**Kick-off memo: powered knee exoskeleton, right leg**

Our rehabilitation laboratory needs a worn device that helps the right knee bend and straighten. It is for studies of slow walking (strides of 2 s and longer), stairs and rising from a seat. Our own workshop will build five a year. Leave processes and suppliers open.

**Assistance**
- 15 N m peak at the knee in both directions, and 9.5 N m continuous.
- 130 deg/s knee speed.
- At least 130 deg of bend from straight. The knee must not be forced past either end, even if the control fails.
- The assist torque must be recorded.

**On the body**
- At most 3.5 kg in all, with at most 1.0 kg of it on the leg.
- At most 40 mm deep sideways at the knee joint, so that wearers fit between a chair's arms.
- Knee axis to the strap above the ankle: 340 to 385 mm.
- Girths: ankle 225 to 250 mm; thigh up to 450 mm just above the knee and 570 mm at mid-thigh; waist up to 1,050 mm.
- The wearer's knee doesn't turn about one fixed axis. The lower attachment must follow 35 mm of slip along the shin, and the leg's own turning, without rubbing the skin. The slip must be recorded.

**Power and safety**
- It runs on the laboratory's 22.2 V, 2 Ah lithium packs (34 x 44 x 102 mm, 320 g), for 1.5 h at a mean of 25 W.
- One hand must be able to stop the assistance. It must not come back until someone asks for it.

**Surroundings and cost**
- Dry, indoor laboratory use.
- Aim for 4,000 euros of material and bought parts per device. There is no budget for tooling.

The designer's answer:

## What 15 N m does to a leg

The lower strap pushes hardest at the shortest lever. With the shank set short and the ankle cuff at the top of its slide, that lever is 305 mm: 15 / 0.305 = 49.2 N.

The thigh must hold this. With a cuff strap 102 mm above the knee and a second strap at 220 mm, the upper one takes 49.2 x (305 + 102) / 118 = 170 N, and the lower one 219 N. These forces size the thigh frame.

## Where the motor can sit

| Choice | Option | At the brief's limits | Result |
|---|---|---|---|
| Motor | Servo at the knee | leg mass about 0.89 + 0.85 = 1.74 kg; servo 126 mm long | fails 1.0 kg and 40 mm |
| | Servo at the waist, ropes to the knee | leg carries about 0.89 kg | chosen |
| Number | One servo per direction | 2.8 + 0.85 = 3.65 kg | fails 3.5 kg, and a second servo is dear |
| | One servo, two opposed ropes | 2.8 kg | chosen |
| Torque signal | Motor current | includes the friction of a 250:1 reducer | too indirect |
| | Springs behind the sheaths | reads rope pull at the drum | chosen |
| Lower cuff | Fixed to the shank | 35 mm of slip rubs the skin | fails |
| | Slides and turns on the shank | 44 mm of travel | chosen |

## One servo, geared by two pulleys

The servo gives 10.1 N m continuous, 14 N m peak and 33 rpm unloaded at 24 V. Lined sheaths pass about 0.85 of the pull over 170 deg of bend. With equal pulleys the knee would get only 14 x 0.85 = 11.9 N m.

So the rope runs at 31 mm radius on the drum and 39 mm at the knee:
- peak: 14 x 39/31 x 0.85 = 15.0 N m;
- continuous: 10.8 N m;
- speed: 33 x 6 x 22.2/24 x 31/39 = 146 deg/s, unloaded.

Peak rope pull is 14 / 0.031 = 452 N, plus about 6 N in the idle rope, so 458 N. A 1.5 mm, 7 x 49 stainless rope breaks at 1.5 kN.

The drum hangs on the servo's output bearing, which allows about 370 N. The ropes load it with about 345 N at rated torque, but 458 + 6 = 464 N at the peak. Even for moments that could wreck it on the stairs: the ropes' pull must be taken off that bearing before the first powered trial. Within 370 N, and with about 9 N in the idle rope, the servo may give only (370 - 18) x 0.031 = 10.9 N m, and the knee gets 10.9 x 39/31 x 0.85 = 11.7 N m. The drum needs bearings of its own and a coupling that passes torque alone; what carries them, and how they fit into the head, has to be worked out.

## Reading torque through a sheath

Rope tension pushes its sheath back, so each sheath ends in a cap on a 97 N/mm spring. At the peak the cap moves (458 - 19) / 97 = 4.5 mm, and a stop follows at 5 mm. Each cap moves a slide potentiometer, and the difference between the two pulls gives the torque at the drum.

Preload is only 19 N, because sheath friction drags on the wearer and the sensors can't see it. So little preload would let the idle rope go slack. A light take-up spring inside each spring guide therefore lifts guide, spring and cap by up to 13.9 mm.

Each barrel is toed in 4.8 deg onto the drum's tangent, so the rope runs into its sheath without touching the printed walls.

## A knee joint 35 mm deep

Back plate, guard and cover stack to 3 + 18 + 8 = 29 mm. Lead and clip on the leg side bring it to about 35 mm.

- **Pulley.** A printed core lies between two 2 mm aluminium plates. Each rope turns round an aluminium post and ends in a steel pin held by both plates, so the ropes' ends pull on metal. The ropes bear on plastic only in the grooves round the rim.
- **Bearing.** A sealed double-row 10 x 26 x 12 bearing sits on a stainless stub. At the servo's peak, rope and ankle load it with at most 458 + 49 = 507 N, and the flexion rope pulls 9 mm from the collar. That is up to 4.6 N m on a drilled journal of 92 mm3: 50 MPa.
- **Idler.** It turns the flexion rope by 96 deg, which loads it with 2 x 458 x sin 48 = 680 N. I design for 720 N; its 698 bearing takes 910 N static.
- **End stops.** The guard's two ends stop the arm at 0 and 145 deg.

At the thigh, the 15 mm strut carries 170 N x 116 mm = 19.7 N m at its tapped hole, or about 62 MPa. The back plate's 22 x 3 mm tongue would see 82 MPa at its hole if it carried everything alone.

## A shank that follows the leg

Two 12 mm pipes meet in a 16 mm sleeve. The lower one is pinned to it, and the upper one slides. The setting runs from 40 mm shorter to 30 mm longer, which puts the cuff's middle 327 to 397 mm from the knee. Set screws in two collars squeeze the slit sleeve onto the pipes.

A plain 12 x 21 x 30 bush gives both slide and swivel. Balls would dent an aluminium pipe. The slip sensor fits inside the lower pipe, so the bush can pass over it.

## Power, stop and wiring

The pack holds 22.2 x 2 = 44 Wh, or 1.8 h at 25 W. One contact of the stop button breaks the servo's supply. The other clears a latch that only the arming button sets again.

Sheaths are 900 mm long as worn; sitting takes 830 mm. The ankle lead runs inside the pipes and has 125 mm between its clips at the knee, where 105 mm are needed. Every plug on the board differs, so none can be swapped.

## Making five a year

No tool pays back at this volume, and the cost aim rules tooling out. The choice of process stays open, as the brief asks; the shapes suit these:

| Pieces | Material | Process | What it asks of the shape |
|---|---|---|---|
| Guard, covers, cuffs, core, housing, barrels, tub, carrier | ABS | filament printing | a flat face to print on; layers along the load; metal inserts |
| Back, pulley and anchor plates, stiffener | aluminium 6061-T6 | laser; holes drilled or bored where the fit needs it | flat parts |
| Servo bracket | aluminium 5052-H32 | laser, one bend | bend radius |
| Drum, idler, hub, posts | aluminium 6061-T6 | turning; drum also milled | round grooves and seats |
| Pipes, sleeve, strut | aluminium 6061-T6 | sawn stock, milled and drilled | stock diameters |
| Length collars | aluminium 6061-T6 | milling | one outline and bore |
| Stubs, anchor pins, spring guides | stainless 303 | turning | steps from bar |
| Caps, slider and thin rings | acetal | turning | sliding faces |
| Springs | spring steel | coiling | closed ends |
| Straps, belt, pouch; pads | fabric; foam | cutting, sewing, gluing | flat patterns |

Servo, bearings, ropes, sheath fittings, potentiometers, switches and buckle are bought.

## Building and servicing it

1. Fit stubs, washer and guard to the back plate, then knee block, idler and finished pulley. Circlip and cover close the joint.
2. Add cuff, strut, strap block and straps.
3. Build the lower leg on its pipe and push it onto the upper pipe.
4. Build pack and drive head. Thread the ropes, swage their drum ends, and set the adjusters until both spring guides just seat.

Ropes wear and are replaced. One that breaks on the stairs ends the assistance at once, so the interval must be set from a bending test at full pull before anyone wears the device under power. The sheath adjusters' lock nuts are reached through slots in the nose cover's floor. The controller lifts out of its tub with its panel wires still plugged in.

## Check against the brief

| Target | Verdict |
|---|---|
| Five a year, no tooling | no tooling: met as drawn, since no piece needs a mould or die of its own; the workshop's hours for five are still to be added up |
| 15 N m peak | missed: 11.7 within the output bearing's limit; the servo's full peak would give 15.0, calculated at 170 deg of sheath bend and to be tested, and more bend lowers it |
| 9.5 N m continuous | to be tested; 10.8 calculated |
| 130 deg/s | 146 unloaded at 22.2 V, but only 130 at 19.8 V, and a pack near empty gives less; under torque, to be worked out from the servo's speed curve and tested. If it falls short, the servo needs a faster winding |
| 130 deg of bend, stopped at both ends | travel met, 145; the stops' strength when hit at speed is to be tested |
| 3.5 kg; 1.0 kg on the leg | to be weighed; estimates 2.8 and 0.89, before the changes still to be made |
| 40 mm at the knee | met, about 35 |
| Knee to ankle strap 340 to 385 mm | met, 327 to 397 |
| Girths | to be tried on; straps laid out for ankles of 205 to 280, thighs to 520 and 650, waist to 1,220 |
| 35 mm of slip, free turning | travel met, 44 mm; rubbing is to be tested on the leg |
| Torque and slip recorded | torque missed: it reads 2.6 N m high at the peak; slip sensor fitted; recording over the serial jack, and accuracy, to be tested |
| 22.2 V pack, 1.5 h at 25 W | pack fits, 34 x 44 mm in a bay of 35 x 45; run time to be tested, 1.8 h calculated from a full pack |
| One-hand stop, no self-restart | button and latch provided, to be tested; letting go of the knee is missed, as the unpowered drive still brakes the leg |
| Dry indoor use | met; only the bearings are shielded |
| 4,000 euros | not costed; one servo, printed ABS and stock tube serve it, but a priced parts list, with the changes below, is needed before release |

Trade-offs, all of them still open:
- Ordinary walking needs 290 to 370 deg/s. There is no clutch, so the drive would brake a leg that swings that fast. That can bring down a wearer who stumbles: before anyone wears the device under power, the drive must be made to let go of the knee when the leg outruns it or the power is cut. A release that carries the servo's 14 N m and opens without power has to be worked out: its place, its mass, how fast it opens and how it takes hold again.
- Peak torque overloads the servo's output bearing for moments.
- Sheath friction stays outside the torque reading. At the knee it is about 0.25 N m at rest, but 17.6 - 15.0 = 2.6 N m at the peak. Before a study records torque, the ropes' pull must be measured at the knee. Which sensor fits there within the 40 mm, and how it is wired to a board without a free socket, has to be worked out.
- The ankle bush would jam at a friction of about 0.25, so its pipe must be kept clean. Clean, it has about 0.12 on hard anodising; what dust and sweat make of that is to be tested, and if it nears 0.25 the bush must be longer.
- The knee has no angle sensor of its own. The servo's encoder reads through springs and ropes, and loses the knee's angle once the drive lets go, so a sensor on the knee's side of that release must come with it. Its kind, its place at the pulley and its lead have to be worked out together with the release.

The model doesn't have these changes yet: its ropes still load the servo's output bearing, and it lacks the drive's release, the measurement of rope pull at the knee and the knee's angle sensor.

design.py (build123d, millimetres) builds the pieces and their assembly, and ends with product, the parts list, where each made piece names the folder of its shop programs. Its other words: bodies: what moves as one, the first standing still; joins: how the copies of a body hold; joints: a tree, each at 0 in the pose drawn; after: joints that move first; holds_by: the pair that keeps a setting, or hand, or load; stops: copies that meet at the end of a range; couples: gears, screws, belts and cables; springs: their two ends; cables: drawn only; order: each copy with the way it comes from, and how far; show: about six seconds of the product at work; stands: false if it is held, hung or bolted down; yearly: how many are made in a year; spec: the ratings, loads, sizes and flows of such a product; drives: what moves each axis; tolerances: datums, sizes and fits that matter, by piece. Part 1 of 4:

FILE: design.py
"""Cable-driven knee exoskeleton for the right leg: waist drive with series springs, knee pulley, sliding and swivelling ankle cuff."""
import functools
import math

from build123d import *

# x is the wearer's forward, y points into the leg, z is up. The device stands as it is put on: straps undone, belt folded.

# ---------------------------------------------------------------- pose and ranges
BEND = 23.5
KNEE_RANGE = 145  # from the straight leg
HEAD_AT = (38, 252, 384)  # top of the drive head on the servo's axis, from the knee
SLIDE_UP, SLIDE_DOWN = 22, 22  # ankle slide
LENGTHEN = 30  # shank setting
SPRING_IN, SPRING_OUT, TAKE_UP = 5, 0.1, 13.9  # a cap's travel on its spring, and that of the spring's guide

# ---------------------------------------------------------------- fastenings and fits
CLEAR = {2: 2.4, 3: 3.4, 4: 4.5, 5: 5.5}  # clearance holes, ISO 273
SINK = {2: 4.2, 3: 6, 4: 8}  # counterbores
SUNK_HEAD = 2.24  # a countersink, in diameters, ISO 10642
PITCH = {2: 0.4, 3: 0.5, 4: 0.7, 5: 0.8, 6: 1}
KEY, CAP_HEAD = {2: 1.5, 3: 2.5, 4: 3}, {2: 3.8, 3: 5.5, 4: 7}  # cap screws, ISO 4762
INSERT_L = {2: 3, 3: 4, 4: 5}  # heat-set inserts
PLAY = 0.2  # of a printed hole on what it takes
PRESS = 0.1  # of a bush in a seat that is bored in plastic
LEAD_IN, EDGE = 0.5, 0.3  # chamfers
ROPE_D, SHEATH_D = 1.5, 5
SERVO_LEAD_D, DECK_LEAD_D, SHANK_LEAD_D, SPRING_LEAD_D, LEAD_D, WIRE_D, CORE_D = 4.5, 3.2, 3, 2.6, 2.2, 1.8, 0.8

# ---------------------------------------------------------------- knee; its flat pieces have x forward, y up and z out along the axis
DISC_R, LOBE_R, KNEE_TOP, SEAM = 45, 52, 70, 55
ARM_W, ARM_L, ARM_ROUND = 22, 88, 3
GUARD_R, GUARD_T = 41, 18
BACK_T, COVER_T, COVER_EDGE, COVER_SINK = 3, 8, 4, 4
OIL_HOLE, OIL_HOLE_Y = 2, 40  # in the cover, over the ropes
PULLEY_R, ROPE_R, CORE_T, PLATE_T = 40, 39, 12 + PLAY, 2
GROOVE_Z = 3  # flexion groove outside, extension groove inside
PULLEY_SCREW_R, ARM_SCREW_L = 27, 62
STANDOFF_D, STANDOFF_L = 4.2, 14  # self-clinching M3 standoffs tie the plates and pin the pipe
ANCHOR_X, ANCHOR_SIZE, ANCHOR_T, ANCHOR_HOLES, FLEXION_X = 38, (22, 16), 2, (17, 11), 35
FERRULE_D, FERRULE_L, FERRULE_NOSE, FERRULE_NOSE_L, FERRULE_HOLE = 5.8, 9, 3.4, 6, 3.5
TONGUE_TOP, TONGUE_ROOT = 112, 6  # the back plate's tongue in the thigh cuff, and the radius at its root
BEARING_BORE, BEARING_D, BEARING_W = 10, 26, 12  # a double-row bearing 3000
HUB_D, HUB_SPIGOT, HUB_LIP, SEAT_PRESS = 34, 29, 23.5, 0.01  # the pulley's metal hub, and an M7 bearing seat
THRUST_T = 0.5  # a washer between pulley and back plate; it bears only if the shank is knocked sideways
SHAFT_COLLAR, SHAFT_SPIGOT, SHAFT_END, SHAFT_THREAD = 14, 8, 15, 10
CLIP_GROOVE, CLIP_SLOT = 9.6, 1.1  # DIN 471 for 10 mm
ANCHOR_ANGLE, ANCHOR_BEND, ANCHOR_RUN = 38, 8, 12  # a rope leaves its groove, turns half round a metal post and runs to its pin
ANCHOR_PIN_D, ANCHOR_PIN_L, ANCHOR_PIN_END, ANCHOR_PIN_HOLE, BALL_D, BALL_SEAT = 9, 12, 5, 2, 4.8, 4.4
IDLER_R, IDLER_D, IDLER_Y, IDLER_L, IDLER_GROOVE_W = 12, 26, 49, 7, 1.6  # 16 rope diameters; it turns the flexion rope onto the pulley
IDLER_BORE, IDLER_SEAT, IDLER_W, IDLER_SHOULDER, IDLER_LIP = 8, 19, 6, 11, 17  # a ball bearing 698: 720 N at the servo's peak, of 910 static
IDLER_PIN_END = 12.5  # the pin ends in the cover
DOWEL_D, PIN_PRESS, SLIP = 4, 0.02, 0.03  # an ISO 2338 m6 pin; a press fit and a slip fit in metal
WALL_R = 46.5  # screws in the middle of the guard's wall
LEAD_CLIP_AT, LEAD_CLIP_REACH, LEAD_CLIP_R, LEAD_CLIP_T = (36, 36), 9.5, 2.7, 2.4
INLINE_Y, INLINE_PLUG, INLINE_SOCKET = 52, (5.5, 3.2, 5), (6.9, 4.6, 10)  # the ankle lead parts here; its plug passes the pipes and their slot
LEAD_EXIT_L, LEAD_EXIT, LEAD_BUSH_WALL = 77, (16, 6), 1.2  # the ankle lead's way out of the arm

# ---------------------------------------------------------------- thigh, from the knee axis
STRUT_D, STRUT_Y, STRUT_TOP = 15, 2, 253
STRUT_FOOT = SEAM + 0.5  # in the knee block, where the back plate is at its full width
STRUT_FLAT_TOP, STRUT_LEAD_IN, STRUT_WAY = TONGUE_TOP + 3, 1, 10  # a flat seats the strut on the back plate, through a gap in knee block and cuff
CUFF_TOP, STIFFENER_T, CAP_T, CAP_SINK = 118, 2, 10, 4
HEEL, HEEL_SCREW_Z, WING_ANGLE, WING_L, WING_CHAFE_AT = 9, 92, 51, 82, 70
THIGH_R, THIGH_Y = 70, 100
CAP_SCREWS = [(-30, 27), (0, 22), (30, 27)]
BLOCK_Z, BLOCK_H, BLOCK_R, BLOCK_FACE, TAIL_L, TAIL_ANGLE = 220, 50, 12.5, 19, 35, 135
WEB_T, THIGH_STRAP_W, STRAP_Z, STRAP_R = 1, 45, 102, 64
PAD_T, PAD_H, PAD_ANGLE, PAD_HOLE = 4, 50, 92, 8
TONGUE_SCREWS_Z = (62, 104)
BLOCK_SCREW_GAP, BLOCK_FLAT = 36, 11.5
CORD_D, CORD_HOLE, CORD_AT = 4, 5, (-12, 13.5)  # the leg unit hangs from the belt by this cord
STRAP_END, STRAP_SCREW_GAP, WING_STRAP_AT, TAIL_STRAP_AT, WASHER_T = 10, 24, 64, 16, 0.8  # the straps' fixed ends
CHAFE_L, CHAFE_END, CHAFE_T, CHAFE_ANGLE, LOOP_WIRE, LOOP_L = 20, 8, 2, -45, 3, 13  # a steel loop on a tab, which points along the strap's pull
FOLD_R = 1.5 * WEB_T

# ---------------------------------------------------------------- shank, measured down from the knee axis
PIPE_D, SLEEVE_D = 12, 16
UPPER_WALL, LOWER_WALL, SLEEVE_WALL, SLEEVE_BORE = 2, 1, 2, 12.1
UPPER_PIPE, SLEEVE, LOWER_PIPE = (19, 200), (128, 303), (243, 427)
COLLAR_AT, COLLAR_D, COLLAR_FLATS, COLLAR_H = (141, 292), 33, 21, 14
COLLAR_BORE, SLIT_W, SLIT_L = 16.1, 1.5, 26  # each end of the sleeve is slit towards the leg, and its collar's screws squeeze it onto the pipe
STOP_SCREW_AT, STOP_SLOT_W = 195, 4.1  # a screw's head in a slot of the sleeve keeps the lower leg from turning and from pulling out
CROSS_HOLE, SET_SCREW_L, RING_PIN, RING_PIN_L, SLEEVE_PIN_L = 4.3, 8, 2, 16, 14
RING_D, RING_H = 18, 12
ANKLE_TOP, ANKLE_H, BARREL_R, WING_ROUND = 349, 36, 13, 5
ANKLE_R, ANKLE_Y, BAR_R, BAR_ANGLE = 34, 49.5, 4, 34
BUSH_D, BUSH_L, WEB, POCKET_H, CLOSER_T = 21, 30, 2, 8, 2.5  # seat of a 12 x 21 x 30 linear bush, and the slider's pocket
FOOT_Y, CLOSER_SCREWS = 15, [(-9.7, 11.5), (9.7, 11.5)]
SLIDER_D, SLIDER_H, THIN_D, THIN_T, NOTCH_W = BUSH_D - 0.3, POCKET_H - 0.3, 17.4, 1.5, 1.5
THIN_PRESS = 0.08
ANKLE_STRAP_W, ANKLE_BAND_W = 25, 32  # the strap's ends, and its middle under the clips
LAP_TURN, CLIMB_R, TAIL_TIP, NAP = 25, 8, 20, 0.2  # the strap's sewn end in degrees, and its tail's way over it
CLIPS, CLIP_PITCH, CLIP_WEB, CLIP_TONGUE, CLIP_H, CLIP_T, CLIP_LIP = 6, 34, 18, 10, 42, 2, 3  # pitch, web and tongue in degrees
POT_W, POT_H, POT_ENDS, POT_FACE, POT_PINS = 8, 6.5, 15, 4, (-1.5, 0, 1.5)  # slim slide potentiometers
ANKLE_TRAVEL, SPRING_TRAVEL, LEVER_W, LEVER_T, LEVER_H = 45, 20, 4, 1.2, 4
WINDOW_W, WINDOW_L, WINDOW_R = POT_W + 0.1, 65, 2.5

# ---------------------------------------------------------------- drive head, from its top on the servo's axis; the nose points to -y
HEAD_R, HEAD_H, NOSE_Y, LID_T, TOP_EDGE, LOW_EDGE = 40, 27, -109, 4, 3.5, 2
LID_Y, HOUSING_Y, LUG_Y, SEAM_GAP = -50, -40, -60, 0.3
LID_SCREW_X = 36.5
LID_SCREWS = [(s * x, y) for s in (-1, 1) for x, y in ((34.3, 14), (LID_SCREW_X, -35.5), (LID_SCREW_X, -45.5))]
NOSE_SCREWS = [(s * LID_SCREW_X, -55.5) for s in (-1, 1)]
DRUM_ROOM, SLOT_MOUTH, FLOOR_T, NOSE_WALL, FLANGE_T = 34, 21, 5, 2, 4
SHEATH_X, BARREL_Z, BARREL_D, BARREL_BORE, BARREL_END = 22, -14.5, 20.8, 18.4, -99  # places on a barrel are measured along its rope, from the drum
SEAT_Y, GUIDE_D, GUIDE_L, GUIDE_WALL, GUIDE_END, ROPE_WAY = -41, 10.5, 18, 1, 1.5, 5
# 97 N/mm. Each rope is preloaded to 19 N, which just seats its guide; more preload would make the sheaths drag on the wearer's knee
SPRING_D, SPRING_WIRE, SPRING_COILS, SPRING_FREE, SPRING_FITTED = 18, 3.4, 4.5, 37.7, 37.5
# 0.86 N/mm, in the guide's bore. When a rope's pull falls under 18 N it lifts guide, series spring and cap, so that the idle rope stays taut up to the peak
TAKE_UP_D, TAKE_UP_WIRE, TAKE_UP_COILS, TAKE_UP_FREE = 8, 0.8, 13, 37
SHIM_D, SHIM_BORE, SHIM_T = 18, 12, 0.5  # DIN 988 rings keep the springs' ends out of the caps
SPRING_CAP_D, SPRING_CAP_L = 18.1, 9
CAP_NOTCH, CAP_NOTCH_Z, CAP_THREAD, CAP_NECK_D, CAP_NECK_L = 3, 3.5, 20, 9.5, 10.5  # the neck brings the lock nut out of the barrel
CAP_PIN_D, CAP_PIN_L, CAP_PIN_Z, CAP_PIN_IN = 3, 6, 3, 4  # keeps a cap from turning with its adjuster
# M6 Bowden adjusters with 20 of travel: a rope is hooked on with its adjuster screwed in, and the first 9 then seat its guide.
# The other 11 take up the sheath's settling and the rope's bedding-in, 7 at most, and leave 12 of thread in the cap
LOCK_NUT_AF, LOCK_NUT_H, ADJUSTER_AF, ADJUSTER_HEAD, ADJUSTER_OUT, ADJUSTER_THREAD = 8, 3, 7, 9, 12, 35
NOSE_HOLE, SPANNER_WAY = 11.2, (24, 4.5)  # a spanner reaches each lock nut from below, with the nose cover on
SPRING_POT_OFF, SPRING_POT_Z = 10.7, 8  # from a barrel's axis and a cap's face; the two potentiometers give the two ropes' pull, and so the torque
LEAD_NOTCH_Y, LEAD_NOTCH_W = -51, 3  # the potentiometers' lead leaves here
LUG_SCREW_X, LUG_SCREW_Z, LUG_SEAT = 36.2, -23.2, 16
DRUM_D, DRUM_H, DRUM_ROPE_R, DRUM_GROOVES, DRUM_GROOVE_W, DRUM_Z = 66, 11.5, 31, (4.75, 8.25), 2, -21
DRUM_BEND, DRUM_BEND_ANGLE, BED_W, MOUTH_STEP, MOUTH_ANGLE = 12, 60, 3, 2, 33  # a rope curves out of its groove on a tangent, into a straight bed
NIPPLE_D, NIPPLE_Y, DRUM_SINK = 5, -1, 3.5
CLAMP_SIZE, CLAMP_T, CLAMP_X, CLAMP_Y, CLAMP_HOLES = (18, 16), 2, 19, -7, 10  # shuts a rope's nipple in its pocket
SERVO_W, SERVO_FLANGE, SERVO_NECK, SERVO_TOP, SERVO_END, SERVO_NOTCH = 54, 8, 52, -51, -147, 5.5
SIDE_HOLE_Y, SIDE_HOLE_Z = 18, [-56 - 12 * k for k in range(8)]
SERVO_PILOT, SERVO_HOLES, SERVO_HOLE_L = 50, 43, 7  # the servo's mounting face
OUTPUT_D, OUTPUT_PCD, OUTPUT_PILOT = 46, 24, 10  # its output flange
SERVO_PLUG_Z, SERVO_PLUG = -132, (17, 7, 11)
SERVO_TORQUE, SERVO_PEAK, SERVO_RPM, SERVO_VOLTS, BATTERY_VOLTS = 10.1, 14, 33, 24, 22.2
ROPE_EFFICIENCY = 0.85  # PTFE-lined sheaths, friction 0.05 over 170 degrees of bend as worn

# ---------------------------------------------------------------- waist pack, from the middle of the tub's underside
PACK_AT = (-93, 60, -195)  # from the drive head
TUB, CLOTH_T, FLAP_BACK, FLAP_FRONT = (124, 54, 118), 1, 20, 16
TUB_WALL, TUB_FRONT, TUB_FLOOR, TUB_EDGE = 2, 7, 3, 3
BATTERY, BATTERY_EDGE, BATTERY_Z, DIVIDER_X, CARRIER_T, DECK_T, BOSS_H = (34, 44, 102), 3, 15, -25, 3, 4, 4
HATCH, TAPE, FLAP_W = (27, 42), (60, 2, 15), 68  # two fingers reach the battery's plug through the deck; the flap ends beside the stop button
TAB_W, TAB_GLUED, TAB_FREE = 15, 45, 30  # the battery is drawn out by its tab
BOARD, BOARD_T, BOARD_Z, BOARD_HOLES, BOARD_HOLE_D, BOARD_CORNER = (96, 42), 1.6, 59, (89, 35), 2.2, 2
VH = {"pitch": 3.96, "hole": 1.7, "ends": 3.9, "depth": 8.5, "height": 9.4, "mated": 16.5}  # JST VH sockets
XH = {"pitch": 2.5, "hole": 1, "ends": 4.9, "depth": 5.75, "height": 7, "mated": 9.8}  # JST XH sockets
SOCKETS = {"battery": ((41, 0), VH, 2), "stop": ((27, 14), VH, 3), "servo": ((-25, 13), VH, 4), "panel": ((21, -14.5), VH, 5),
           "spring": ((-22, -15), XH, 4), "ankle": ((-9, -15), XH, 3), "deck": ((-43.5, 0), XH, 7)}  # place on the board, series and poles; no two are alike
SOCKET_TURN = {"deck": 270}
STOP_X, STOP_HOLE, STOP_HEAD, STOP_NUT, STOP_PANEL = 45, 16.2, 30, 20, 3  # a 16 mm stop button
STOP_TABS, STOP_DEEP = (9, 13), 34  # the tabs of its two contacts
ARMING_AT, ARMING_HEAD, ARMING_CAP, ARMING_THREAD, ARMING_DEEP, ARMING_NUT = (19, 12), 18, 12, 15, 26, (18, 3)  # a lit 16 mm push button arms the drive
ARMING_TAB, ARMING_TABS = (0.5, 2.8, 7), [(-4, 0), (4, 0), (0, -4), (0, 4)]  # its contact and its lamp
DATA_AT, DATA_BODY, DATA_OFF, DATA_NECK, DATA_NECK_L, DATA_PANEL, DATA_NUT = (19, -10), (9, 10.5, 10), -0.75, 6, 4.5, 2, (8, 1.8)  # a 3.5 mm jack for the serial lead
DATA_TAG, DATA_TAGS = (1.2, 0.3, 3.5), [(-2.8, 3.6), (2.8, 3.6), (0, -5.4)]
SWITCH_AT, SWITCH_WELL, SWITCH_PANEL = (40, 18), 25, 2  # the main switch is sunk against knocks
SWITCH_HOLE, SWITCH_BEZEL, SWITCH_DEEP, ROCKER_D, SWITCH_TAB, SWITCH_TAB_GAP = 20, 23, 14, 16.6, (4.8, 0.8, 8), 7  # a 20 mm round rocker
JACK_AT, JACK_NECK, JACK_FLANGE, JACK_DEEP, JACK_NUT, JACK_TAG, JACK_TAGS = (12, 15), 12, 13.8, 14, (14, 4.3), (2.2, 0.4, 4.5), (0, 4)  # a 5.5 x 2.5 DC socket
SLACK_TURNS_X = (45, 15)  # the wires to main switch and charge socket turn here
DECK_SCREWS_X, GROMMET_Z, GROMMET_D, GROMMET_BORE, GROMMET_LIP = (-12, 52), 52, 20, 8, 2  # the plugs pass the bare hole, and the grommet is split
BRACKET_T, BRACKET_H, BRACKET_REACH, BRACKET_Y, BRACKET_SCREWS_X = 2, 50, -108, -25, (-45, -100)
HIP_W, HIP_H, HIP_FOOT_W, HIP_TIP_H, HIP_ROUND = 300, 110, 150, 46, 10  # the hip pack's padded back and wings
HIP_X, HIP_SHEET_T, HIP_FOAM_T = 55, 1.5, 8  # its middle lies behind the weight of pack and servo
BELT_W, BELT_Z, BELT_SEWN, BELT_FOLD_L, BELT_TAIL = 38, 74, 40, 140, 50
HANGER_X, HANGER_W, HANGER_T, HANGER_DROP = 115, 14, 3.6, 28  # the cord's eye on the right hip
BUCKLE_W, BUCKLE_H, BUCKLE_SOCKET, BUCKLE_PLUG, BUCKLE_BAR, BUCKLE_BAR_AT = 43.5, 8.5, 49, 22, 6, 10

UP, DOWN = (Align.CENTER, Align.CENTER, Align.MIN), (Align.CENTER, Align.CENTER, Align.MAX)
X, Y, Z = Vector(1, 0, 0), Vector(0, 1, 0), Vector(0, 0, 1)


def polar(radius, angle, centre=(0, 0)):
    return Vector(*centre) + X.rotate(Axis.Z, angle) * radius


def facing(point, way):
    """A place on a face, with z out of it."""
    return Plane(origin=point, z_dir=way).location


def span(x0, x1, y0, y1, z0, z1):
    return Solid.make_box(x1 - x0, y1 - y0, z1 - z0, Plane(origin=(x0, y0, z0)))


def rims(part, *diameters):
    """The round edges of these diameters."""
    return part.edges().filter_by(GeomType.CIRCLE).filter_by(lambda edge: any(abs(2 * edge.radius - d) < 0.01 for d in diameters))


def insert_seat(d, room=1.5):
    """The hole for a heat-set insert, with room for the screw's tip."""
    return Solid.make_cylinder((d + 1) / 2, INSERT_L[d] + room, Plane.XY.offset(-INSERT_L[d] - room))


def walk(start, heading, legs, far=math.inf):
    """Point and heading at a distance along a strap. A leg is a straight length, or (radius, angle), left turns positive."""
    at = Vector(*start)
    for leg in legs:
        run = min(leg_length(leg), far)
        if isinstance(leg, tuple):
            square, turn = math.copysign(90, leg[1]), leg[1] * run / leg_length(leg)
            at, heading = polar(leg[0], heading - square + turn, polar(leg[0], heading + square, at)), heading + turn
        else:
            at = polar(run, heading, at)
        far -= run
    return at, heading


def leg_length(leg):
    return leg[0] * math.radians(abs(leg[1])) if isinstance(leg, tuple) else leg


def band(start, heading, legs, thick):
    """The edge-on outline of a strap or bent sheet whose middle follows the legs."""
    stops = [walk(start, heading, legs[:k]) for k in range(len(legs) + 1)]
    with BuildSketch() as outline:
        with BuildLine():
            for square in (90, -90):
                for leg, (a, way), (b, next_way) in zip(legs, stops, stops[1:]):
                    a_side, b_side = polar(thick / 2, way + square, a), polar(thick / 2, next_way + square, b)
                    if isinstance(leg, tuple):
                        middle, mid_way = walk(a, way, [leg], leg_length(leg) / 2)
                        ThreePointArc(a_side, polar(thick / 2, mid_way + square, middle), b_side)
                    else:
                        Line(a_side, b_side)
            for at, way in (stops[0], stops[-1]):
                Line(polar(thick / 2, way + 90, at), polar(thick / 2, way - 90, at))
        make_face()
    return outline.sketch


# ================================================================ knee
HALF_GUARD, HALF_CORE, HALF_ARM = GUARD_T / 2, CORE_T / 2, ARM_W / 2
BACK_FACE, HALF_BEARING = HALF_GUARD + BACK_T, BEARING_W / 2
JOURNAL_D, SPIGOT_D = BEARING_BORE - 0.01, SHAFT_SPIGOT - SLIP  # g6 in the bearing, a slip fit in the back plate
SHAFT_ROOT = EDGE - BACK_FACE  # ends short, so that its screw draws the collar onto the plate
IDLER_AT, IDLER_Z, IDLER_JOURNAL = (FLEXION_X - IDLER_R, IDLER_Y), GROOVE_Z - IDLER_W / 2, IDLER_BORE - 0.01
IDLER_FLOOR, STUBS = IDLER_Z - 1, [(0, 0), IDLER_AT]
DOWEL_AT = tuple(polar(WALL_R, -68))[:2]
GUARD_SCREWS = [(-4, 48), (46, 30), *(tuple(polar(WALL_R, a))[:2] for a in (-28, -55))]
BLOCK_SCREWS = [(12, 64), (46, 60)]
COVER_SCREWS = GUARD_SCREWS + BLOCK_SCREWS
POST_D, ANCHOR_SPIGOT, ANCHOR_PIN_REACH = 2 * ANCHOR_BEND - ROPE_D, ANCHOR_PIN_END - PLAY, ANCHOR_PIN_L / 2 + PLATE_T
POST_AT = {side: tuple(polar(ROPE_R - ANCHOR_BEND, side * ANCHOR_ANGLE - 90))[:2] for side in (-1, 1)}  # side 1 extension, -1 flexion
BALL_AT = (ANCHOR_PIN_D / 2 - BALL_SEAT / 2 + BALL_D / math.sqrt(2), 0, GROOVE_Z)  # in its pin's countersink
PULLEY_SCREWS = [*(tuple(polar(PULLEY_SCREW_R, a))[:2] for a in (45, 135, 270)), *POST_AT.values(), (0, -ARM_SCREW_L)]
LEAD_SCREW_AT = (LEAD_CLIP_AT[0] - LEAD_CLIP_REACH, LEAD_CLIP_AT[1])
ROPE_HOLES = [(FLEXION_X - ANCHOR_X, -GROOVE_Z), (ROPE_R - ANCHOR_X, GROOVE_Z)]  # in the anchor plate
ANCHOR_SCREWS = [(i * ANCHOR_HOLES[0] / 2, j * ANCHOR_HOLES[1] / 2) for i in (-1, 1) for j in (-1, 1)]
ANCHOR_FACE = Plane(origin=(ANCHOR_X, KNEE_TOP, 0), x_dir=X, z_dir=Y).location
# the flexion rope runs from under the idler onto the top of the pulley at this angle
TOP_TANGENT = math.degrees(math.atan2(IDLER_Y, IDLER_AT[0]) + math.acos((ROPE_R + IDLER_R) / math.hypot(*IDLER_AT)))


def anchor_pin_at(side):
    """A pin's place in the pulley: its x runs along the rope towards the ball, and its z towards the rope's face."""
    run = polar(1, 90 - side * (90 - ANCHOR_ANGLE))
    return Plane(origin=polar(ANCHOR_BEND, side * ANCHOR_ANGLE + 90, POST_AT[side]) + run * ANCHOR_RUN, x_dir=run, z_dir=Z * -side).location


ANCHOR_PINS = [tuple(anchor_pin_at(side).position)[:2] for side in (-1, 1)]


def knee_outline():
    with BuildSketch() as outline:
        Circle(LOBE_R)
        with Locations((HALF_ARM, 0)):
            Rectangle(LOBE_R, LOBE_R, align=(Align.MIN, Align.MAX), mode=Mode.INTERSECT)
        Circle(DISC_R)
        with Locations((-HALF_ARM, 0)):
            Rectangle(LOBE_R + HALF_ARM, KNEE_TOP, align=(Align.MIN, Align.MIN))
    return outline.sketch


def make_back_plate():
    """The side towards the leg lies on z = 0."""
    with BuildPart() as plate:
        with BuildSketch() as flat:
            add(knee_outline())
            Rectangle(ARM_W, TONGUE_TOP, align=(Align.CENTER, Align.MIN))
            fillet(flat.vertices().group_by(Axis.Y)[-1], 4)
            fillet(flat.vertices().filter_by(lambda v: abs(v.Y - KNEE_TOP) < 0.1 and v.X > HALF_ARM + 1), 1)
            fillet(flat.vertices().sort_by_distance((HALF_ARM, KNEE_TOP))[0], TONGUE_ROOT)
        extrude(amount=BACK_T)
        with Locations((0, 0, BACK_T)):
            with Locations(*STUBS):
                CounterSinkHole(SHAFT_SPIGOT / 2, SHAFT_SPIGOT / 2 + LEAD_IN, counter_sink_angle=90)
            with Locations(DOWEL_AT):
                CounterSinkHole((DOWEL_D - PIN_PRESS) / 2, DOWEL_D / 2 + EDGE, counter_sink_angle=90)
        with Locations(*COVER_SCREWS, LEAD_SCREW_AT):
            Hole(3 / 2)
        with Locations(*[(0, y) for y in TONGUE_SCREWS_Z]):
            Hole(CLEAR[4] / 2)
    return plate.part


def make_knee_guard():
    """Covers the ropes where they run onto the pulley; its two ends stop the arm at straight and at full flexion."""
    with BuildPart() as guard:
        with BuildSketch(Plane.XY.offset(-HALF_GUARD)) as outline:
            add(knee_outline())
            with Locations((0, SEAM)):
                Rectangle(2 * LOBE_R + 2, KNEE_TOP, align=(Align.CENTER, Align.MIN), mode=Mode.SUBTRACT)
            Circle(GUARD_R, mode=Mode.SUBTRACT)
            for flexion in (0, KNEE_RANGE / 2, KNEE_RANGE):  # the arm's sweep
                with Locations(Rot(0, 0, -flexion)):
                    Rectangle(ARM_W, ARM_L, align=(Align.CENTER, Align.MAX), mode=Mode.SUBTRACT)
            Polygon((0, 0), *(polar(ARM_L, -90 - KNEE_RANGE * k / 4) for k in range(4, -1, -1)), align=None, mode=Mode.SUBTRACT)
            fillet(outline.vertices().sort_by(Axis.Y)[0], 1)
            fillet(outline.vertices().sort_by(Axis.X)[0], 0.8)
        extrude(amount=GUARD_T)
        add(span(IDLER_AT[0] - IDLER_D / 2 - 1, ROPE_R + 1.5, 0, SEAM, IDLER_FLOOR, HALF_GUARD), mode=Mode.SUBTRACT)  # the idler's pocket
        add(span(ROPE_R - 1.5, ROPE_R + 1.5, 0, SEAM, -GROOVE_Z - 2, 0), mode=Mode.SUBTRACT)  # the extension rope's way, and its mouth
        add(span(0, ROPE_R, 0, 24, -GROOVE_Z - 2, 0), mode=Mode.SUBTRACT)
        with Locations(*GUARD_SCREWS, LEAD_SCREW_AT):
            Hole(CLEAR[3] / 2)
        with Locations(DOWEL_AT):
            Hole((DOWEL_D + PLAY) / 2)
        with BuildSketch():  # room for the idler pin's collar
            SlotCenterPoint((IDLER_AT[0], SEAM), IDLER_AT, SHAFT_COLLAR + 2 * EDGE)
        extrude(amount=-HALF_GUARD, mode=Mode.SUBTRACT)
    return guard.part


def make_knee_block():
    with BuildPart() as block:
        add(span(-HALF_ARM, LOBE_R, SEAM, KNEE_TOP, -HALF_GUARD, HALF_GUARD))
        chamfer(block.edges().filter_by(Axis.Z).group_by(Axis.Y)[0], LEAD_IN)
        with Locations(facing((0, KNEE_TOP, -STRUT_Y), Y)):
            Hole((STRUT_D + 2 * PLAY) / 2)
        add(span(-STRUT_WAY / 2, STRUT_WAY / 2, SEAM, KNEE_TOP, -HALF_GUARD, -STRUT_Y), mode=Mode.SUBTRACT)  # the strut bears on the back plate here
        with Locations((*IDLER_AT, HALF_GUARD)):
            Cylinder(IDLER_D / 2 + 1, HALF_GUARD - IDLER_FLOOR, align=DOWN, mode=Mode.SUBTRACT)
            Hole(SHAFT_COLLAR / 2 + EDGE)
        with Locations(*BLOCK_SCREWS):
            Hole(CLEAR[3] / 2)
        with Locations(ANCHOR_FACE):
            with Locations(*ROPE_HOLES):
                Hole(FERRULE_HOLE / 2 + PLAY)
            with Locations(*ANCHOR_SCREWS):
                add(insert_seat(2), mode=Mode.SUBTRACT)
    return block.part


def make_knee_cover():
    boss = HALF_GUARD - IDLER_Z - IDLER_W - PLAY
    with BuildPart() as cover:
        extrude(knee_outline(), amount=COVER_T)
        chamfer(cover.edges().group_by(Axis.Z)[-1], COVER_EDGE)
        Hole((BEARING_BORE + PLAY) / 2)
        Cone(BEARING_BORE / 2 + 1, BEARING_BORE / 2, 1, align=UP, mode=Mode.SUBTRACT)
        with BuildSketch():  # room for the pulley's screw heads
            Circle(ROPE_R - ANCHOR_BEND + 4)
            Circle(PULLEY_SCREW_R - 4, mode=Mode.SUBTRACT)
        extrude(amount=2, mode=Mode.SUBTRACT)
        with Locations((*IDLER_AT, -boss)):  # steadies the idler's pin, and keeps the bearing on it
            Cylinder(IDLER_SHOULDER / 2 + PLAY, boss, align=UP)
            Cylinder((IDLER_BORE + PLAY) / 2, boss + IDLER_PIN_END - HALF_GUARD + LEAD_IN, align=UP, mode=Mode.SUBTRACT)
        with Locations(*[(x, y, COVER_T) for x, y in COVER_SCREWS]):
            CounterBoreHole(CLEAR[3] / 2, SINK[3] / 2, COVER_SINK)
        with Locations((FLEXION_X, OIL_HOLE_Y)):
            Hole(OIL_HOLE / 2)
    return cover.part


def stub(*steps):
    """A shaft that one screw draws onto the back plate, with these corners above its collar. Its z is that of the knee."""
    with BuildPart() as shaft:
        with BuildSketch(Plane.XZ):
            Polygon((0, SHAFT_ROOT), (SPIGOT_D / 2, SHAFT_ROOT), (SPIGOT_D / 2, -HALF_GUARD), (SHAFT_COLLAR / 2, -HALF_GUARD), *steps, (0, steps[-1][1]), align=None)
        revolve(axis=Axis.Z)
        ends = shaft.edges().filter_by(GeomType.CIRCLE).group_by(Axis.Z)
        chamfer(ends[0] + ends[-1], LEAD_IN)
        with Locations((0, 0, SHAFT_ROOT)):
            Cylinder(5 / 2, SHAFT_THREAD, align=UP, mode=Mode.SUBTRACT)
            Cylinder((5 - PITCH[5]) / 2, SHAFT_THREAD + 3, align=UP, mode=Mode.SUBTRACT)
    return shaft.part


def make_stub_shaft():
    with BuildPart() as shaft:
        add(stub((SHAFT_COLLAR / 2, -HALF_BEARING), (JOURNAL_D / 2, -HALF_BEARING), (JOURNAL_D / 2, SHAFT_END)))
        with BuildSketch(Plane.XZ):
            with Locations((CLIP_GROOVE / 2, HALF_BEARING)):
                Rectangle(JOURNAL_D / 2, CLIP_SLOT, align=(Align.MIN, Align.MIN))
        revolve(axis=Axis.Z, mode=Mode.SUBTRACT)
    return shaft.part


def make_idler_pin():
    return stub((SHAFT_COLLAR / 2, IDLER_FLOOR), (IDLER_SHOULDER / 2, IDLER_FLOOR), (IDLER_SHOULDER / 2, IDLER_Z),
                (IDLER_JOURNAL / 2, IDLER_Z), (IDLER_JOURNAL / 2, IDLER_PIN_END))


def make_idler():
    """The bearing is pressed in from z = 0, up to the lip."""
    with BuildPart() as idler:
        Cylinder(IDLER_D / 2, IDLER_L, align=UP)
        with Locations(facing((0, 0, 0), -Z)):
            CounterBoreHole(IDLER_LIP / 2, (IDLER_SEAT - SEAT_PRESS) / 2, IDLER_W)
        chamfer(rims(idler, IDLER_D) + rims(idler, IDLER_SEAT - SEAT_PRESS).group_by(Axis.Z)[0], EDGE)
        with BuildSketch(Plane.XZ):
            SlotCenterPoint((IDLER_D / 2, IDLER_W / 2), (IDLER_R + (IDLER_GROOVE_W - ROPE_D) / 2, IDLER_W / 2), IDLER_GROOVE_W)
        revolve(axis=Axis.Z, mode=Mode.SUBTRACT)
    return idler.part


def pulley_outline():
    with BuildSketch() as outline:
        Circle(PULLEY_R)
        Rectangle(ARM_W, ARM_L, align=(Align.CENTER, Align.MAX))
        fillet(outline.vertices().group_by(Axis.Y)[0], ARM_ROUND)
        with Locations(*ANCHOR_PINS):
            Circle(ANCHOR_PIN_END / 2, mode=Mode.SUBTRACT)
    return outline.sketch


def make_pulley_core():
    root, depth = ROPE_R - ROPE_D / 2, PULLEY_R - ROPE_R + ROPE_D / 2
    with BuildPart() as core:
        Cylinder(PULLEY_R, CORE_T)
        with BuildSketch(Plane.XZ):
            for z in (-GROOVE_Z, GROOVE_Z):
                Polygon((root, z + 0.5), (root, z - 0.5), (PULLEY_R, z - 0.5 - depth), (PULLEY_R, z + 0.5 + depth), align=None)
        revolve(axis=Axis.Z, mode=Mode.SUBTRACT)
        add(span(-HALF_ARM, HALF_ARM, -ARM_L, 0, -HALF_CORE, HALF_CORE))
        fillet(core.edges().filter_by(Axis.Z).group_by(Axis.Y)[0], ARM_ROUND)
        Hole((HUB_D + PLAY) / 2)
        chamfer(rims(core, HUB_D + PLAY), LEAD_IN)
        with BuildSketch(Plane.XZ.offset(UPPER_PIPE[0] - PLAY)):  # the pipe's socket, open to both plates
            Circle((PIPE_D + PLAY) / 2)
            Rectangle(8, CORE_T + 1)
        extrude(amount=ARM_L, mode=Mode.SUBTRACT)
        with Locations(facing((0, -ARM_L, 0), -Y)):
            Cone(PIPE_D / 2 - 0.5, PIPE_D / 2 + 0.8, 1.3, align=DOWN, mode=Mode.SUBTRACT)
        for side, post in POST_AT.items():  # each rope is laid in from its own face, and bears on metal only
            pin = anchor_pin_at(side)
            with BuildSketch():
                with Locations(Pos(post) * Rot(0, 0, side * ANCHOR_ANGLE)):
                    Circle((POST_D + PLAY) / 2)
                    Rectangle(POST_D - 4, POST_D, align=(Align.CENTER, Align.MAX))
                with Locations(pin.position):
                    Circle((ANCHOR_PIN_D + PLAY) / 2)
            extrude(amount=HALF_CORE, both=True, mode=Mode.SUBTRACT)
            with BuildSketch(Plane(pin).offset(GROOVE_Z - (BALL_D + PLAY) / 2)):
                with Locations((-ANCHOR_RUN, ANCHOR_BEND)):
                    Circle(ANCHOR_BEND + ROPE_D)
                    Rectangle(2 * POST_D, 2 * POST_D, align=(Align.MAX, Align.CENTER), mode=Mode.INTERSECT)
                    Rectangle(ANCHOR_BEND + ROPE_D, POST_D, align=(Align.MAX, Align.MIN))
                with Locations((0, -ROPE_D)):
                    Rectangle(ANCHOR_RUN, BALL_D, align=(Align.MAX, Align.MIN))
                SlotCenterPoint((BALL_AT[0] / 2, 0), (BALL_AT[0], 0), BALL_D + 2 * PLAY)
            extrude(amount=HALF_CORE, mode=Mode.SUBTRACT)
        with Locations(*PULLEY_SCREWS):
            Hole(STANDOFF_D / 2 + PLAY)
    return core.part


def make_pulley_hub():
    """Its lip's end is pressed into the inner plate; the outer plate slips onto the other end and is screwed down on its shoulder."""
    end, seat = HALF_CORE + PLATE_T, BEARING_D - SEAT_PRESS
    with BuildPart() as hub:
        Cylinder(HUB_D / 2, CORE_T)
        Cylinder((HUB_SPIGOT + PIN_PRESS) / 2, end, align=DOWN)
        Cylinder((HUB_SPIGOT - SLIP) / 2, end, align=UP)
        with Locations((0, 0, end)):
            CounterBoreHole(HUB_LIP / 2, seat / 2, end + HALF_BEARING)
        ends = hub.edges().filter_by(GeomType.CIRCLE).group_by(Axis.Z)
        chamfer(ends[0] + ends[-1] + rims(hub, HUB_D), EDGE)
    return hub.part


def make_thrust_washer():
    with BuildPart() as washer:
        Cylinder(PULLEY_R, THRUST_T, align=UP)
        Hole((SHAFT_COLLAR + PLAY) / 2)
    return washer.part


def make_rope_post():
    with BuildPart() as post:
        Cylinder(POST_D / 2, CORE_T)
        chamfer(post.edges().filter_by(GeomType.CIRCLE), EDGE)
        Hole(CROSS_HOLE / 2)
    return post.part


def make_anchor_pin():
    """Its ends stand in the two pulley plates, which take the rope's pull."""
    with BuildPart() as pin:
        Cylinder(ANCHOR_SPIGOT / 2, 2 * ANCHOR_PIN_REACH)
        chamfer(pin.edges().filter_by(GeomType.CIRCLE), EDGE)
        Cylinder(ANCHOR_PIN_D / 2, ANCHOR_PIN_L)
        with Locations(facing((ANCHOR_PIN_D / 2, 0, GROOVE_Z), X)):
            CounterSinkHole(ANCHOR_PIN_HOLE / 2, BALL_SEAT / 2, counter_sink_angle=90)
    return pin.part


def make_outer_pulley_plate():
    with BuildPart() as plate:
        extrude(pulley_outline(), amount=PLATE_T)
        Hole(HUB_SPIGOT / 2)
        with Locations(*PULLEY_SCREWS):
            Hole(CLEAR[3] / 2)
    return plate.part


def make_inner_pulley_plate():
    with BuildPart() as plate:
        with BuildSketch():
            add(pulley_outline())
            with Locations((0, -LEAD_EXIT_L)):
                SlotOverall(*LEAD_EXIT, rotation=90, mode=Mode.SUBTRACT)
        extrude(amount=PLATE_T)
        Hole(HUB_SPIGOT / 2)
        with Locations(*PULLEY_SCREWS):
            Hole(STANDOFF_D / 2)
    return plate.part


def make_lead_bush():
    """Lines the lead's slot through pulley plate and pipe. Its flange lies on z = 0."""
    length, width = (size - PLAY for size in LEAD_EXIT)
    wall, deep = 2 * LEAD_BUSH_WALL, PLATE_T + UPPER_WALL + 1
    with BuildPart() as bush:
        with BuildSketch():
            SlotOverall(length + wall, width + wall)
        extrude(amount=LEAD_BUSH_WALL)
        with BuildSketch():
            SlotOverall(length, width)
        extrude(amount=-deep)
        with BuildSketch():
            SlotOverall(length - wall, width - wall)
        extrude(amount=deep, both=True, mode=Mode.SUBTRACT)
        ends = bush.faces().sort_by(Axis.Z)
        fillet(ends[0].inner_wires()[0].edges() + ends[-1].inner_wires()[0].edges(), 0.8)
    return bush.part


def make_anchor_plate():
    with BuildPart() as plate:
        with BuildSketch():
            RectangleRounded(*ANCHOR_SIZE, 1)
        extrude(amount=ANCHOR_T)
        with Locations(*ROPE_HOLES):
            Hole(FERRULE_HOLE / 2)
        with Locations(*ANCHOR_SCREWS):
            Hole(CLEAR[2] / 2)
    return plate.part


# ================================================================ thigh
def on_wing(side, far, z=0.0, off=0.0):
    """A place on the outside of the thigh cuff's front (1) or rear (-1) wing."""
    point, out = polar(off, WING_ANGLE - 90, polar(far, WING_ANGLE, (HEEL, -HEEL))), polar(1, WING_ANGLE - 90)
    return facing((side * point.X, point.Y, z), (side * out.X, out.Y, 0))


def on_tail(far, z=0.0, off=0.0):
    """A place on the outside of the strap block's tail."""
    point = polar(far, TAIL_ANGLE, polar(BLOCK_R + off, TAIL_ANGLE + 90, (0, STRUT_Y)))
    return facing((point.X, point.Y, z), polar(1, TAIL_ANGLE + 90))


def on_strut(angle, z, off):
    """A place so far off the strut's axis, facing away from it."""
    return facing(polar(off, angle, (0, STRUT_Y)) + Z * z, polar(1, angle))


STRAP_SCREWS_Z = (-STRAP_SCREW_GAP / 2, STRAP_SCREW_GAP / 2)
BLOCK_SCREWS_Z = (-BLOCK_SCREW_GAP / 2, BLOCK_SCREW_GAP / 2)
BLOCK_SEATS, HEEL_SEAT = [on_strut(-90, z, BLOCK_FLAT) for z in BLOCK_SCREWS_Z], on_strut(-90, HEEL_SCREW_Z, HEEL + STRUT_Y)
WING_CHAFE, BLOCK_CHAFE = on_wing(1, WING_CHAFE_AT, STRAP_Z), on_strut(CHAFE_ANGLE, 0, BLOCK_FLAT)


def cuff_outline():
    tip = polar(WING_L, WING_ANGLE, (HEEL, -HEEL))
    inner = polar(12, WING_ANGLE + 90, tip)
    with BuildSketch() as outline:
        Polygon((-HEEL, -HEEL), (HEEL, -HEEL), (tip.X, tip.Y), (inner.X, inner.Y), (-inner.X, inner.Y), (-tip.X, tip.Y), align=None)
        fillet(outline.vertices().group_by(Axis.Y)[0], 10)
        with Locations((0, THIGH_Y)):
            Circle(THIGH_R, mode=Mode.SUBTRACT)
        fillet(outline.vertices().sort_by(Axis.Y)[-4:], 2)
        with Locations((0, STRUT_Y)):
            Circle((STRUT_D + PLAY) / 2, mode=Mode.SUBTRACT)
    return outline.sketch


def make_thigh_cuff():
    """Its z is the height above the knee axis."""
    with BuildPart() as cuff:
        with BuildSketch(Plane.XY.offset(KNEE_TOP)):
            add(cuff_outline())
        extrude(amount=CUFF_TOP - KNEE_TOP)
        add(span(-HALF_ARM - PLAY, HALF_ARM + PLAY, HALF_GUARD - 0.3, BACK_FACE + PLAY, KNEE_TOP, CUFF_TOP), mode=Mode.SUBTRACT)  # the tongue's slot
        chamfer(cuff.edges().filter_by(Axis.Y).group_by(Axis.Z)[0].sort_by(Axis.X)[-1], TONGUE_ROOT)  # clears the tongue's root
        add(span(-STRUT_WAY / 2, STRUT_WAY / 2, STRUT_Y, HALF_GUARD, KNEE_TOP, CUFF_TOP), mode=Mode.SUBTRACT)  # the strut bears on the tongue here
        with Locations(*[(x, y, CUFF_TOP) for x, y in CAP_SCREWS], *[on_wing(-1, WING_STRAP_AT, STRAP_Z + z) for z in STRAP_SCREWS_Z]):
            add(insert_seat(3), mode=Mode.SUBTRACT)
        with Locations(WING_CHAFE):  # an M4 insert's seat, right through the wing
            Hole(5 / 2, 2 * INSERT_L[4])
        with Locations(HEEL_SEAT):
            Hole(CLEAR[4] / 2, HEEL)
        with Locations(facing((0, BACK_FACE, TONGUE_SCREWS_Z[1]), Y)):  # the tongue's upper screw holds the cuff down by its head
            Cylinder(SINK[4] / 2, THIGH_R, align=UP, mode=Mode.SUBTRACT)
    return cuff.part


def make_cuff_stiffener():
    with BuildPart() as plate:
        extrude(cuff_outline(), amount=STIFFENER_T)
        with Locations(*CAP_SCREWS):
            Hole(CLEAR[3] / 2)
    return plate.part


def make_cuff_cap():
    with BuildPart() as cap:
        extrude(cuff_outline(), amount=CAP_T)
        fillet(cap.faces().sort_by(Axis.Z)[-1].outer_wire().edges(), 1.5)
        chamfer(rims(cap, STRUT_D + PLAY), LEAD_IN)
        with Locations(*[(x, y, CAP_T) for x, y in CAP_SCREWS]):
            CounterBoreHole(CLEAR[3] / 2, SINK[3] / 2, CAP_SINK)
    return cap.part


PAD_R, PAD_HOLE_Z = THIGH_R - PAD_T / 2, TONGUE_SCREWS_Z[1] - STRAP_Z
PAD_PATH = (polar(PAD_R, -90 - PAD_ANGLE / 2, (0, THIGH_Y)), -PAD_ANGLE / 2, [(PAD_R, PAD_ANGLE)])


def make_thigh_pad():
    with BuildPart() as pad:
        extrude(band(*PAD_PATH, PAD_T), amount=PAD_H / 2, both=True)
        with Locations(facing((0, THIGH_Y - PAD_R, PAD_HOLE_Z), Y)):  # passes the tongue's screw and its key
            Hole(PAD_HOLE / 2)
    return pad.part


STRUT_TAPS = [*((90, z) for z in (*TONGUE_SCREWS_Z, HEEL_SCREW_Z)), *((90, BLOCK_Z + z) for z in BLOCK_SCREWS_Z), (CHAFE_ANGLE, BLOCK_Z)]  # angle and height
STRUT_FLAT = HALF_GUARD - STRUT_Y  # from the strut's axis


def make_thigh_strut():
    """Its z is the height above the knee axis."""
    with BuildPart() as strut:
        with Locations((0, 0, STRUT_FOOT)):
            Cylinder(STRUT_D / 2, STRUT_TOP - STRUT_FOOT, align=UP)
        chamfer(strut.edges().sort_by(Axis.Z)[-1], LEAD_IN)
        chamfer(strut.edges().sort_by(Axis.Z)[0], STRUT_LEAD_IN)
        add(span(-STRUT_D / 2, STRUT_D / 2, STRUT_FLAT, STRUT_D, STRUT_FOOT, STRUT_FLAT_TOP), mode=Mode.SUBTRACT)
        with Locations(*[facing((0, 0, z), polar(1, angle)) for angle, z in STRUT_TAPS]):
            Hole(4 / 2)
    return strut.part


def make_strap_block():
    root, tip = on_tail(0).position, on_tail(TAIL_L).position
    with BuildPart() as block:
        with BuildSketch() as outline:
            with BuildLine():
                Polyline((BLOCK_R, STRUT_Y), (BLOCK_R, BLOCK_FACE), (tip.X + BLOCK_FACE - tip.Y, BLOCK_FACE), tip, root)
                CenterArc((0, STRUT_Y), BLOCK_R, TAIL_ANGLE + 90, 270 - TAIL_ANGLE)
            make_face()
            fillet(outline.vertices().group_by(Axis.Y)[-1].sort_by(Axis.X)[-1], 4)
            fillet(outline.vertices().sort_by(Axis.X)[0], 1.2)
            with Locations((0, STRUT_Y)):
                Circle((STRUT_D + PLAY) / 2, mode=Mode.SUBTRACT)
            with Locations(CORD_AT):
                Circle(CORD_HOLE / 2, mode=Mode.SUBTRACT)
        extrude(amount=BLOCK_H / 2, both=True)
        chamfer(rims(block, STRUT_D + PLAY, CORD_HOLE), LEAD_IN)
        with Locations(BLOCK_CHAFE):
            Cylinder(BLOCK_H, BLOCK_R, align=UP, mode=Mode.SUBTRACT)
        with Locations(BLOCK_CHAFE, *BLOCK_SEATS):
            Cylinder(SINK[4] / 2, BLOCK_R, align=UP, mode=Mode.SUBTRACT)
            Hole(CLEAR[4] / 2, BLOCK_FLAT)
        with Locations(*[on_tail(TAIL_STRAP_AT, z) for z in STRAP_SCREWS_Z]):
            add(insert_seat(3), mode=Mode.SUBTRACT)
    return block.part


# Each thigh strap is hook-and-loop webbing, undone and folded. In wear it goes round the thigh, through the steel loop and back onto itself.
# With 80 laid back, good for 290 N
SECOND_R, THIRD_R = STRAP_R + 2 * FOLD_R, STRAP_R + 4 * FOLD_R
LOWER_STRAP = (on_wing(-1, WING_STRAP_AT - STRAP_END, 0, WEB_T / 2).position, 180 - WING_ANGLE,
               [35, (STRAP_R, -131), 8, (FOLD_R, 180), 8, (SECOND_R, 120), 2, (FOLD_R, -180), 2, (THIRD_R, -120), 2])
UPPER_STRAP = (on_tail(TAIL_STRAP_AT - STRAP_END, 0, WEB_T / 2).position, TAIL_ANGLE,
               [28, (25, 20), 2, (STRAP_R, -65), 24, (STRAP_R, -92), 10, (FOLD_R, 180), 10, (SECOND_R, 92), 24, (SECOND_R, 63), 2, (FOLD_R, -180),
                2, (THIRD_R, -63), 24, (THIRD_R, -92), 10])
STRAP_HOLES = [(STRAP_END, z, CLEAR[3]) for z in STRAP_SCREWS_Z]  # distance along the strap, height and diameter

def thigh_strap(start, heading, legs):
    with BuildPart() as strap:
        extrude(band(start, heading, legs, WEB_T), amount=THIGH_STRAP_W / 2, both=True)
        for far, z, d in STRAP_HOLES:
            at, way = walk(start, heading, legs, far)
            with Locations(facing(at + Z * z, polar(1, way + 90))):
                Cylinder(d / 2, 2 * WEB_T, mode=Mode.SUBTRACT)
    return strap.part


def make_lower_thigh_strap():
    return thigh_strap(*LOWER_STRAP)


def make_upper_thigh_strap():
    return thigh_strap(*UPPER_STRAP)


# ================================================================ shank and ankle; z runs up the pipe, and the pipes have it from the knee axis
POCKET_TOP = ANKLE_TOP + BUSH_L + WEB
CLOSER_AT = POCKET_TOP + POCKET_H
SLIDER_TOP = POCKET_TOP + (POCKET_H - SLIDER_H) / 2
LEVER_AT = SLIDER_TOP + THIN_T + LEVER_W / 2
POT_AT = LEVER_AT + (SLIDE_DOWN - SLIDE_UP) / 2
RING_AT = (ANKLE_TOP - SLIDE_UP - RING_H / 2, CLOSER_AT + CLOSER_T + SLIDE_DOWN + RING_H / 2)
PIPE_SCREWS = (PULLEY_SCREW_R, ARM_SCREW_L)
SHORTEN = SLEEVE[0] - ARM_L
STOP_SLOT = (STOP_SCREW_AT - LENGTHEN - CAP_HEAD[2] / 2, STOP_SCREW_AT + SHORTEN + STOP_SLOT_W)  # its two ends


def pipe(d, wall, ends):
    with BuildPart() as tube:
        with BuildSketch(Plane.XY.offset(-ends[1])):
            Circle(d / 2)
            Circle(d / 2 - wall, mode=Mode.SUBTRACT)
        extrude(amount=ends[1] - ends[0])
        chamfer(rims(tube, d, d - 2 * wall), EDGE)
    return tube.part


def make_upper_pipe():
    with BuildPart() as tube:
        add(pipe(PIPE_D, UPPER_WALL, UPPER_PIPE))
        with Locations(*[facing((0, 0, -far), Y) for far in PIPE_SCREWS]):
            Hole(CROSS_HOLE / 2)
        with BuildSketch(Plane.XZ):
            with Locations((0, -LEAD_EXIT_L)):
                SlotOverall(*LEAD_EXIT, rotation=90)
            with Locations((0, -STOP_SCREW_AT)):
                Circle(2 / 2)
        extrude(amount=-PIPE_D, mode=Mode.SUBTRACT)
    return tube.part


def make_shank_sleeve():
    with BuildPart() as tube:
        add(pipe(SLEEVE_D, (SLEEVE_D - SLEEVE_BORE) / 2, SLEEVE))
        with BuildSketch(Plane.XZ):
            with Locations(*[(0, -end) for end in SLEEVE]):
                SlotOverall(2 * SLIT_L, SLIT_W, rotation=90)
            with Locations((0, -sum(STOP_SLOT) / 2)):
                SlotOverall(STOP_SLOT[1] - STOP_SLOT[0], STOP_SLOT_W, rotation=90)
        extrude(amount=-SLEEVE_D, mode=Mode.SUBTRACT)
        with Locations(facing((0, -SLEEVE_D / 2, -COLLAR_AT[1]), -Y)):  # the lower pipe is pinned under its collar
            Hole(RING_PIN / 2, SLEEVE_D / 2)
    return tube.part


def make_lower_pipe():
    with BuildPart() as tube:
        add(pipe(PIPE_D, LOWER_WALL, LOWER_PIPE))
        with BuildSketch(Plane.XZ):  # the potentiometer's window
            with Locations((0, -POT_AT)):
                RectangleRounded(WINDOW_W, WINDOW_L, WINDOW_R)
        extrude(amount=-PIPE_D, mode=Mode.SUBTRACT)
        with Locations(*[facing((0, 0, -far), X) for far in RING_AT], facing((0, 0, -COLLAR_AT[1]), Y)):
            Hole(RING_PIN / 2)
    return tube.part


def collar_outline():
    with BuildSketch() as outline:
        Circle(COLLAR_D / 2)
        Rectangle(COLLAR_D + 1, COLLAR_FLATS, mode=Mode.INTERSECT)
        fillet(outline.vertices().filter_by(lambda v: abs(v.Y) > 1), 3)
    return outline.sketch


def make_length_collar():
    """At 0.6 N m its two set screws press with 750 N, and the sleeve holds 300 N along the pipe."""
    with BuildPart() as collar:
        extrude(collar_outline(), amount=COLLAR_H / 2, both=True)
        Hole(COLLAR_BORE / 2)
        chamfer(collar.edges().group_by(Axis.Z)[0] + collar.edges().group_by(Axis.Z)[-1], LEAD_IN)
        with Locations(facing((0, 0, 0), X)):
            Hole(4 / 2)
    return collar.part


def make_stop_ring():
    with BuildPart() as ring:
        Cylinder(RING_D / 2, RING_H)
        Hole((PIPE_D + PLAY) / 2)
        chamfer(rims(ring, RING_D, PIPE_D + PLAY), LEAD_IN)
        with Locations(facing((0, 0, 0), X)):
            Hole(RING_PIN / 2)
    return ring.part


BAR_AT = polar(ANKLE_R + BAR_R, -BAR_ANGLE, (0, ANKLE_Y))


def foot_outline():
    with BuildSketch() as outline:
        Rectangle(2 * BARREL_R, FOOT_Y, align=(Align.CENTER, Align.MIN))
        fillet(outline.vertices().group_by(Axis.Y)[-1], 3)
        Circle(BARREL_R)
    return outline.sketch


def make_ankle_cuff():
    """Its top lies on z = 0."""
    lean = math.degrees(math.atan2(BAR_AT.Y, BAR_AT.X) + math.asin((BARREL_R - BAR_R) / BAR_AT.length))
    with BuildPart() as cuff:
        with BuildSketch():
            with BuildLine():
                barrel = CenterArc((0, 0), BARREL_R, -90, lean)
                bar = CenterArc(BAR_AT, BAR_R, lean - 90, 270 - BAR_ANGLE - lean)
                Line(barrel @ 1, bar @ 0)
                CenterArc((0, ANKLE_Y), ANKLE_R, -BAR_ANGLE, BAR_ANGLE - 90)
                mirror(about=Plane.YZ)
            make_face()
        extrude(amount=-ANKLE_H, dir=Z)
        chamfer(cuff.edges().group_by(Axis.Z)[-1], 1)
        with BuildSketch(Plane.XZ):  # rounds the wings' corners
            RectangleRounded(2 * (BAR_AT.X + BAR_R) + 1, ANKLE_H, WING_ROUND, align=(Align.CENTER, Align.MAX))
        extrude(amount=ANKLE_Y, both=True, mode=Mode.INTERSECT)
        with BuildSketch(Plane.XY.offset(-ANKLE_H)):
            add(foot_outline())
        extrude(amount=ANKLE_H - BUSH_L - WEB - POCKET_H, dir=Z)
        with BuildSketch(Plane.XY.offset(-ANKLE_H / 2)):  # strap slots
            with Locations((BAR_AT.X, BAR_AT.Y), (-BAR_AT.X, BAR_AT.Y)):
                Circle(BAR_R + 2.5)
                Circle(BAR_R - 0.1, mode=Mode.SUBTRACT)
        extrude(amount=ANKLE_STRAP_W / 2 + 1, both=True, mode=Mode.SUBTRACT)
        CounterBoreHole(PIPE_D / 2 + 0.5, (BUSH_D - PRESS) / 2, BUSH_L)
        with Locations((0, 0, -BUSH_L - WEB)):
            Cylinder(BUSH_D / 2, POCKET_H, align=DOWN, mode=Mode.SUBTRACT)
        mouths = rims(cuff, BUSH_D, BUSH_D - PRESS).group_by(Axis.Z)
        chamfer(mouths[0] + mouths[-1], EDGE)
        with Locations(*[facing((x, y, ANKLE_TOP - CLOSER_AT), -Z) for x, y in CLOSER_SCREWS]):
            add(insert_seat(2), mode=Mode.SUBTRACT)
    return cuff.part


def make_closing_plate():
    with BuildPart() as plate:
        extrude(foot_outline(), amount=CLOSER_T, dir=Z)
        Hole(PIPE_D / 2 + 0.5)
        with Locations(*CLOSER_SCREWS):
            Hole(CLEAR[2] / 2)
    return plate.part


NOTCH_END = POT_FACE + LEVER_H - 0.1


def make_slider_ring():
    """Its top lies on z = 0. The notch takes the potentiometer's lever."""
    with BuildPart() as ring:
        Cylinder(SLIDER_D / 2, SLIDER_H, align=DOWN)
        chamfer(rims(ring, SLIDER_D), EDGE)
        CounterBoreHole((PIPE_D + PLAY) / 2, THIN_D / 2, THIN_T)
        with BuildSketch():
            SlotCenterPoint((0, NOTCH_END / 2), (0, NOTCH_END), NOTCH_W)
        extrude(amount=-THIN_T - LEVER_W, mode=Mode.SUBTRACT)
    return ring.part


def make_thin_ring():
    with BuildPart() as ring:
        Cylinder((THIN_D + THIN_PRESS) / 2, THIN_T, align=DOWN)
        chamfer(ring.edges().group_by(Axis.Z)[0], EDGE)
        Hole((PIPE_D + PLAY) / 2)
    return ring.part


# The ankle strap is loop webbing with a hooked tail. Its rear end is sewn round one bar of the cuff. The tail goes round the other bar and back
# along the strap's outside, between the clips' rails: 125 of it hook on a girth of 205, and 50, good for 100 N against a pull of 36, on one of 280.
WRAP_R = BAR_R + WEB_T / 2
LOOP_R = ANKLE_R + BAR_R - WRAP_R
LOOP_TURN, BAND_TURN = 90 + BAR_ANGLE - math.degrees(WEB_T / LOOP_R), CLIPS * CLIP_PITCH + CLIP_TONGUE
LAP_R, OVER_R = LOOP_R + WEB_T + NAP, LOOP_R + 2 * (WEB_T + NAP)
LAND_TURN = math.degrees(math.acos((LAP_R - WRAP_R) / (LOOP_R + WRAP_R)))  # from a bar to where an end lands on the strap
CLIMB_TURN = math.degrees(math.acos((LAP_R - CLIMB_R) / (OVER_R - CLIMB_R)))
ROUND_BAR = [WEB_T, (WRAP_R, math.degrees(WEB_T / (LOOP_R + WRAP_R)) - 180 - LAND_TURN), polar(LOOP_R + WRAP_R, LAND_TURN).Y]
SEWN_END = [*ROUND_BAR, (LAP_R, -LAP_TURN), WEB_T]
HOOK_TAIL = [*ROUND_BAR, (LAP_R, 2 * (LAND_TURN - LOOP_TURN) + LAP_TURN + CLIMB_TURN), polar(OVER_R - CLIMB_R, CLIMB_TURN).Y, (CLIMB_R, -CLIMB_TURN),
             WEB_T, (OVER_R, -LAP_TURN), TAIL_TIP]
tail_tip, tail_way = walk((0, ANKLE_Y + LOOP_R), 180, [(LOOP_R, LOOP_TURN), *HOOK_TAIL])
ANKLE_STRAP = ((-tail_tip.X, tail_tip.Y), -tail_way, [*HOOK_TAIL[::-1], (LOOP_R, 2 * LOOP_TURN), *SEWN_END])
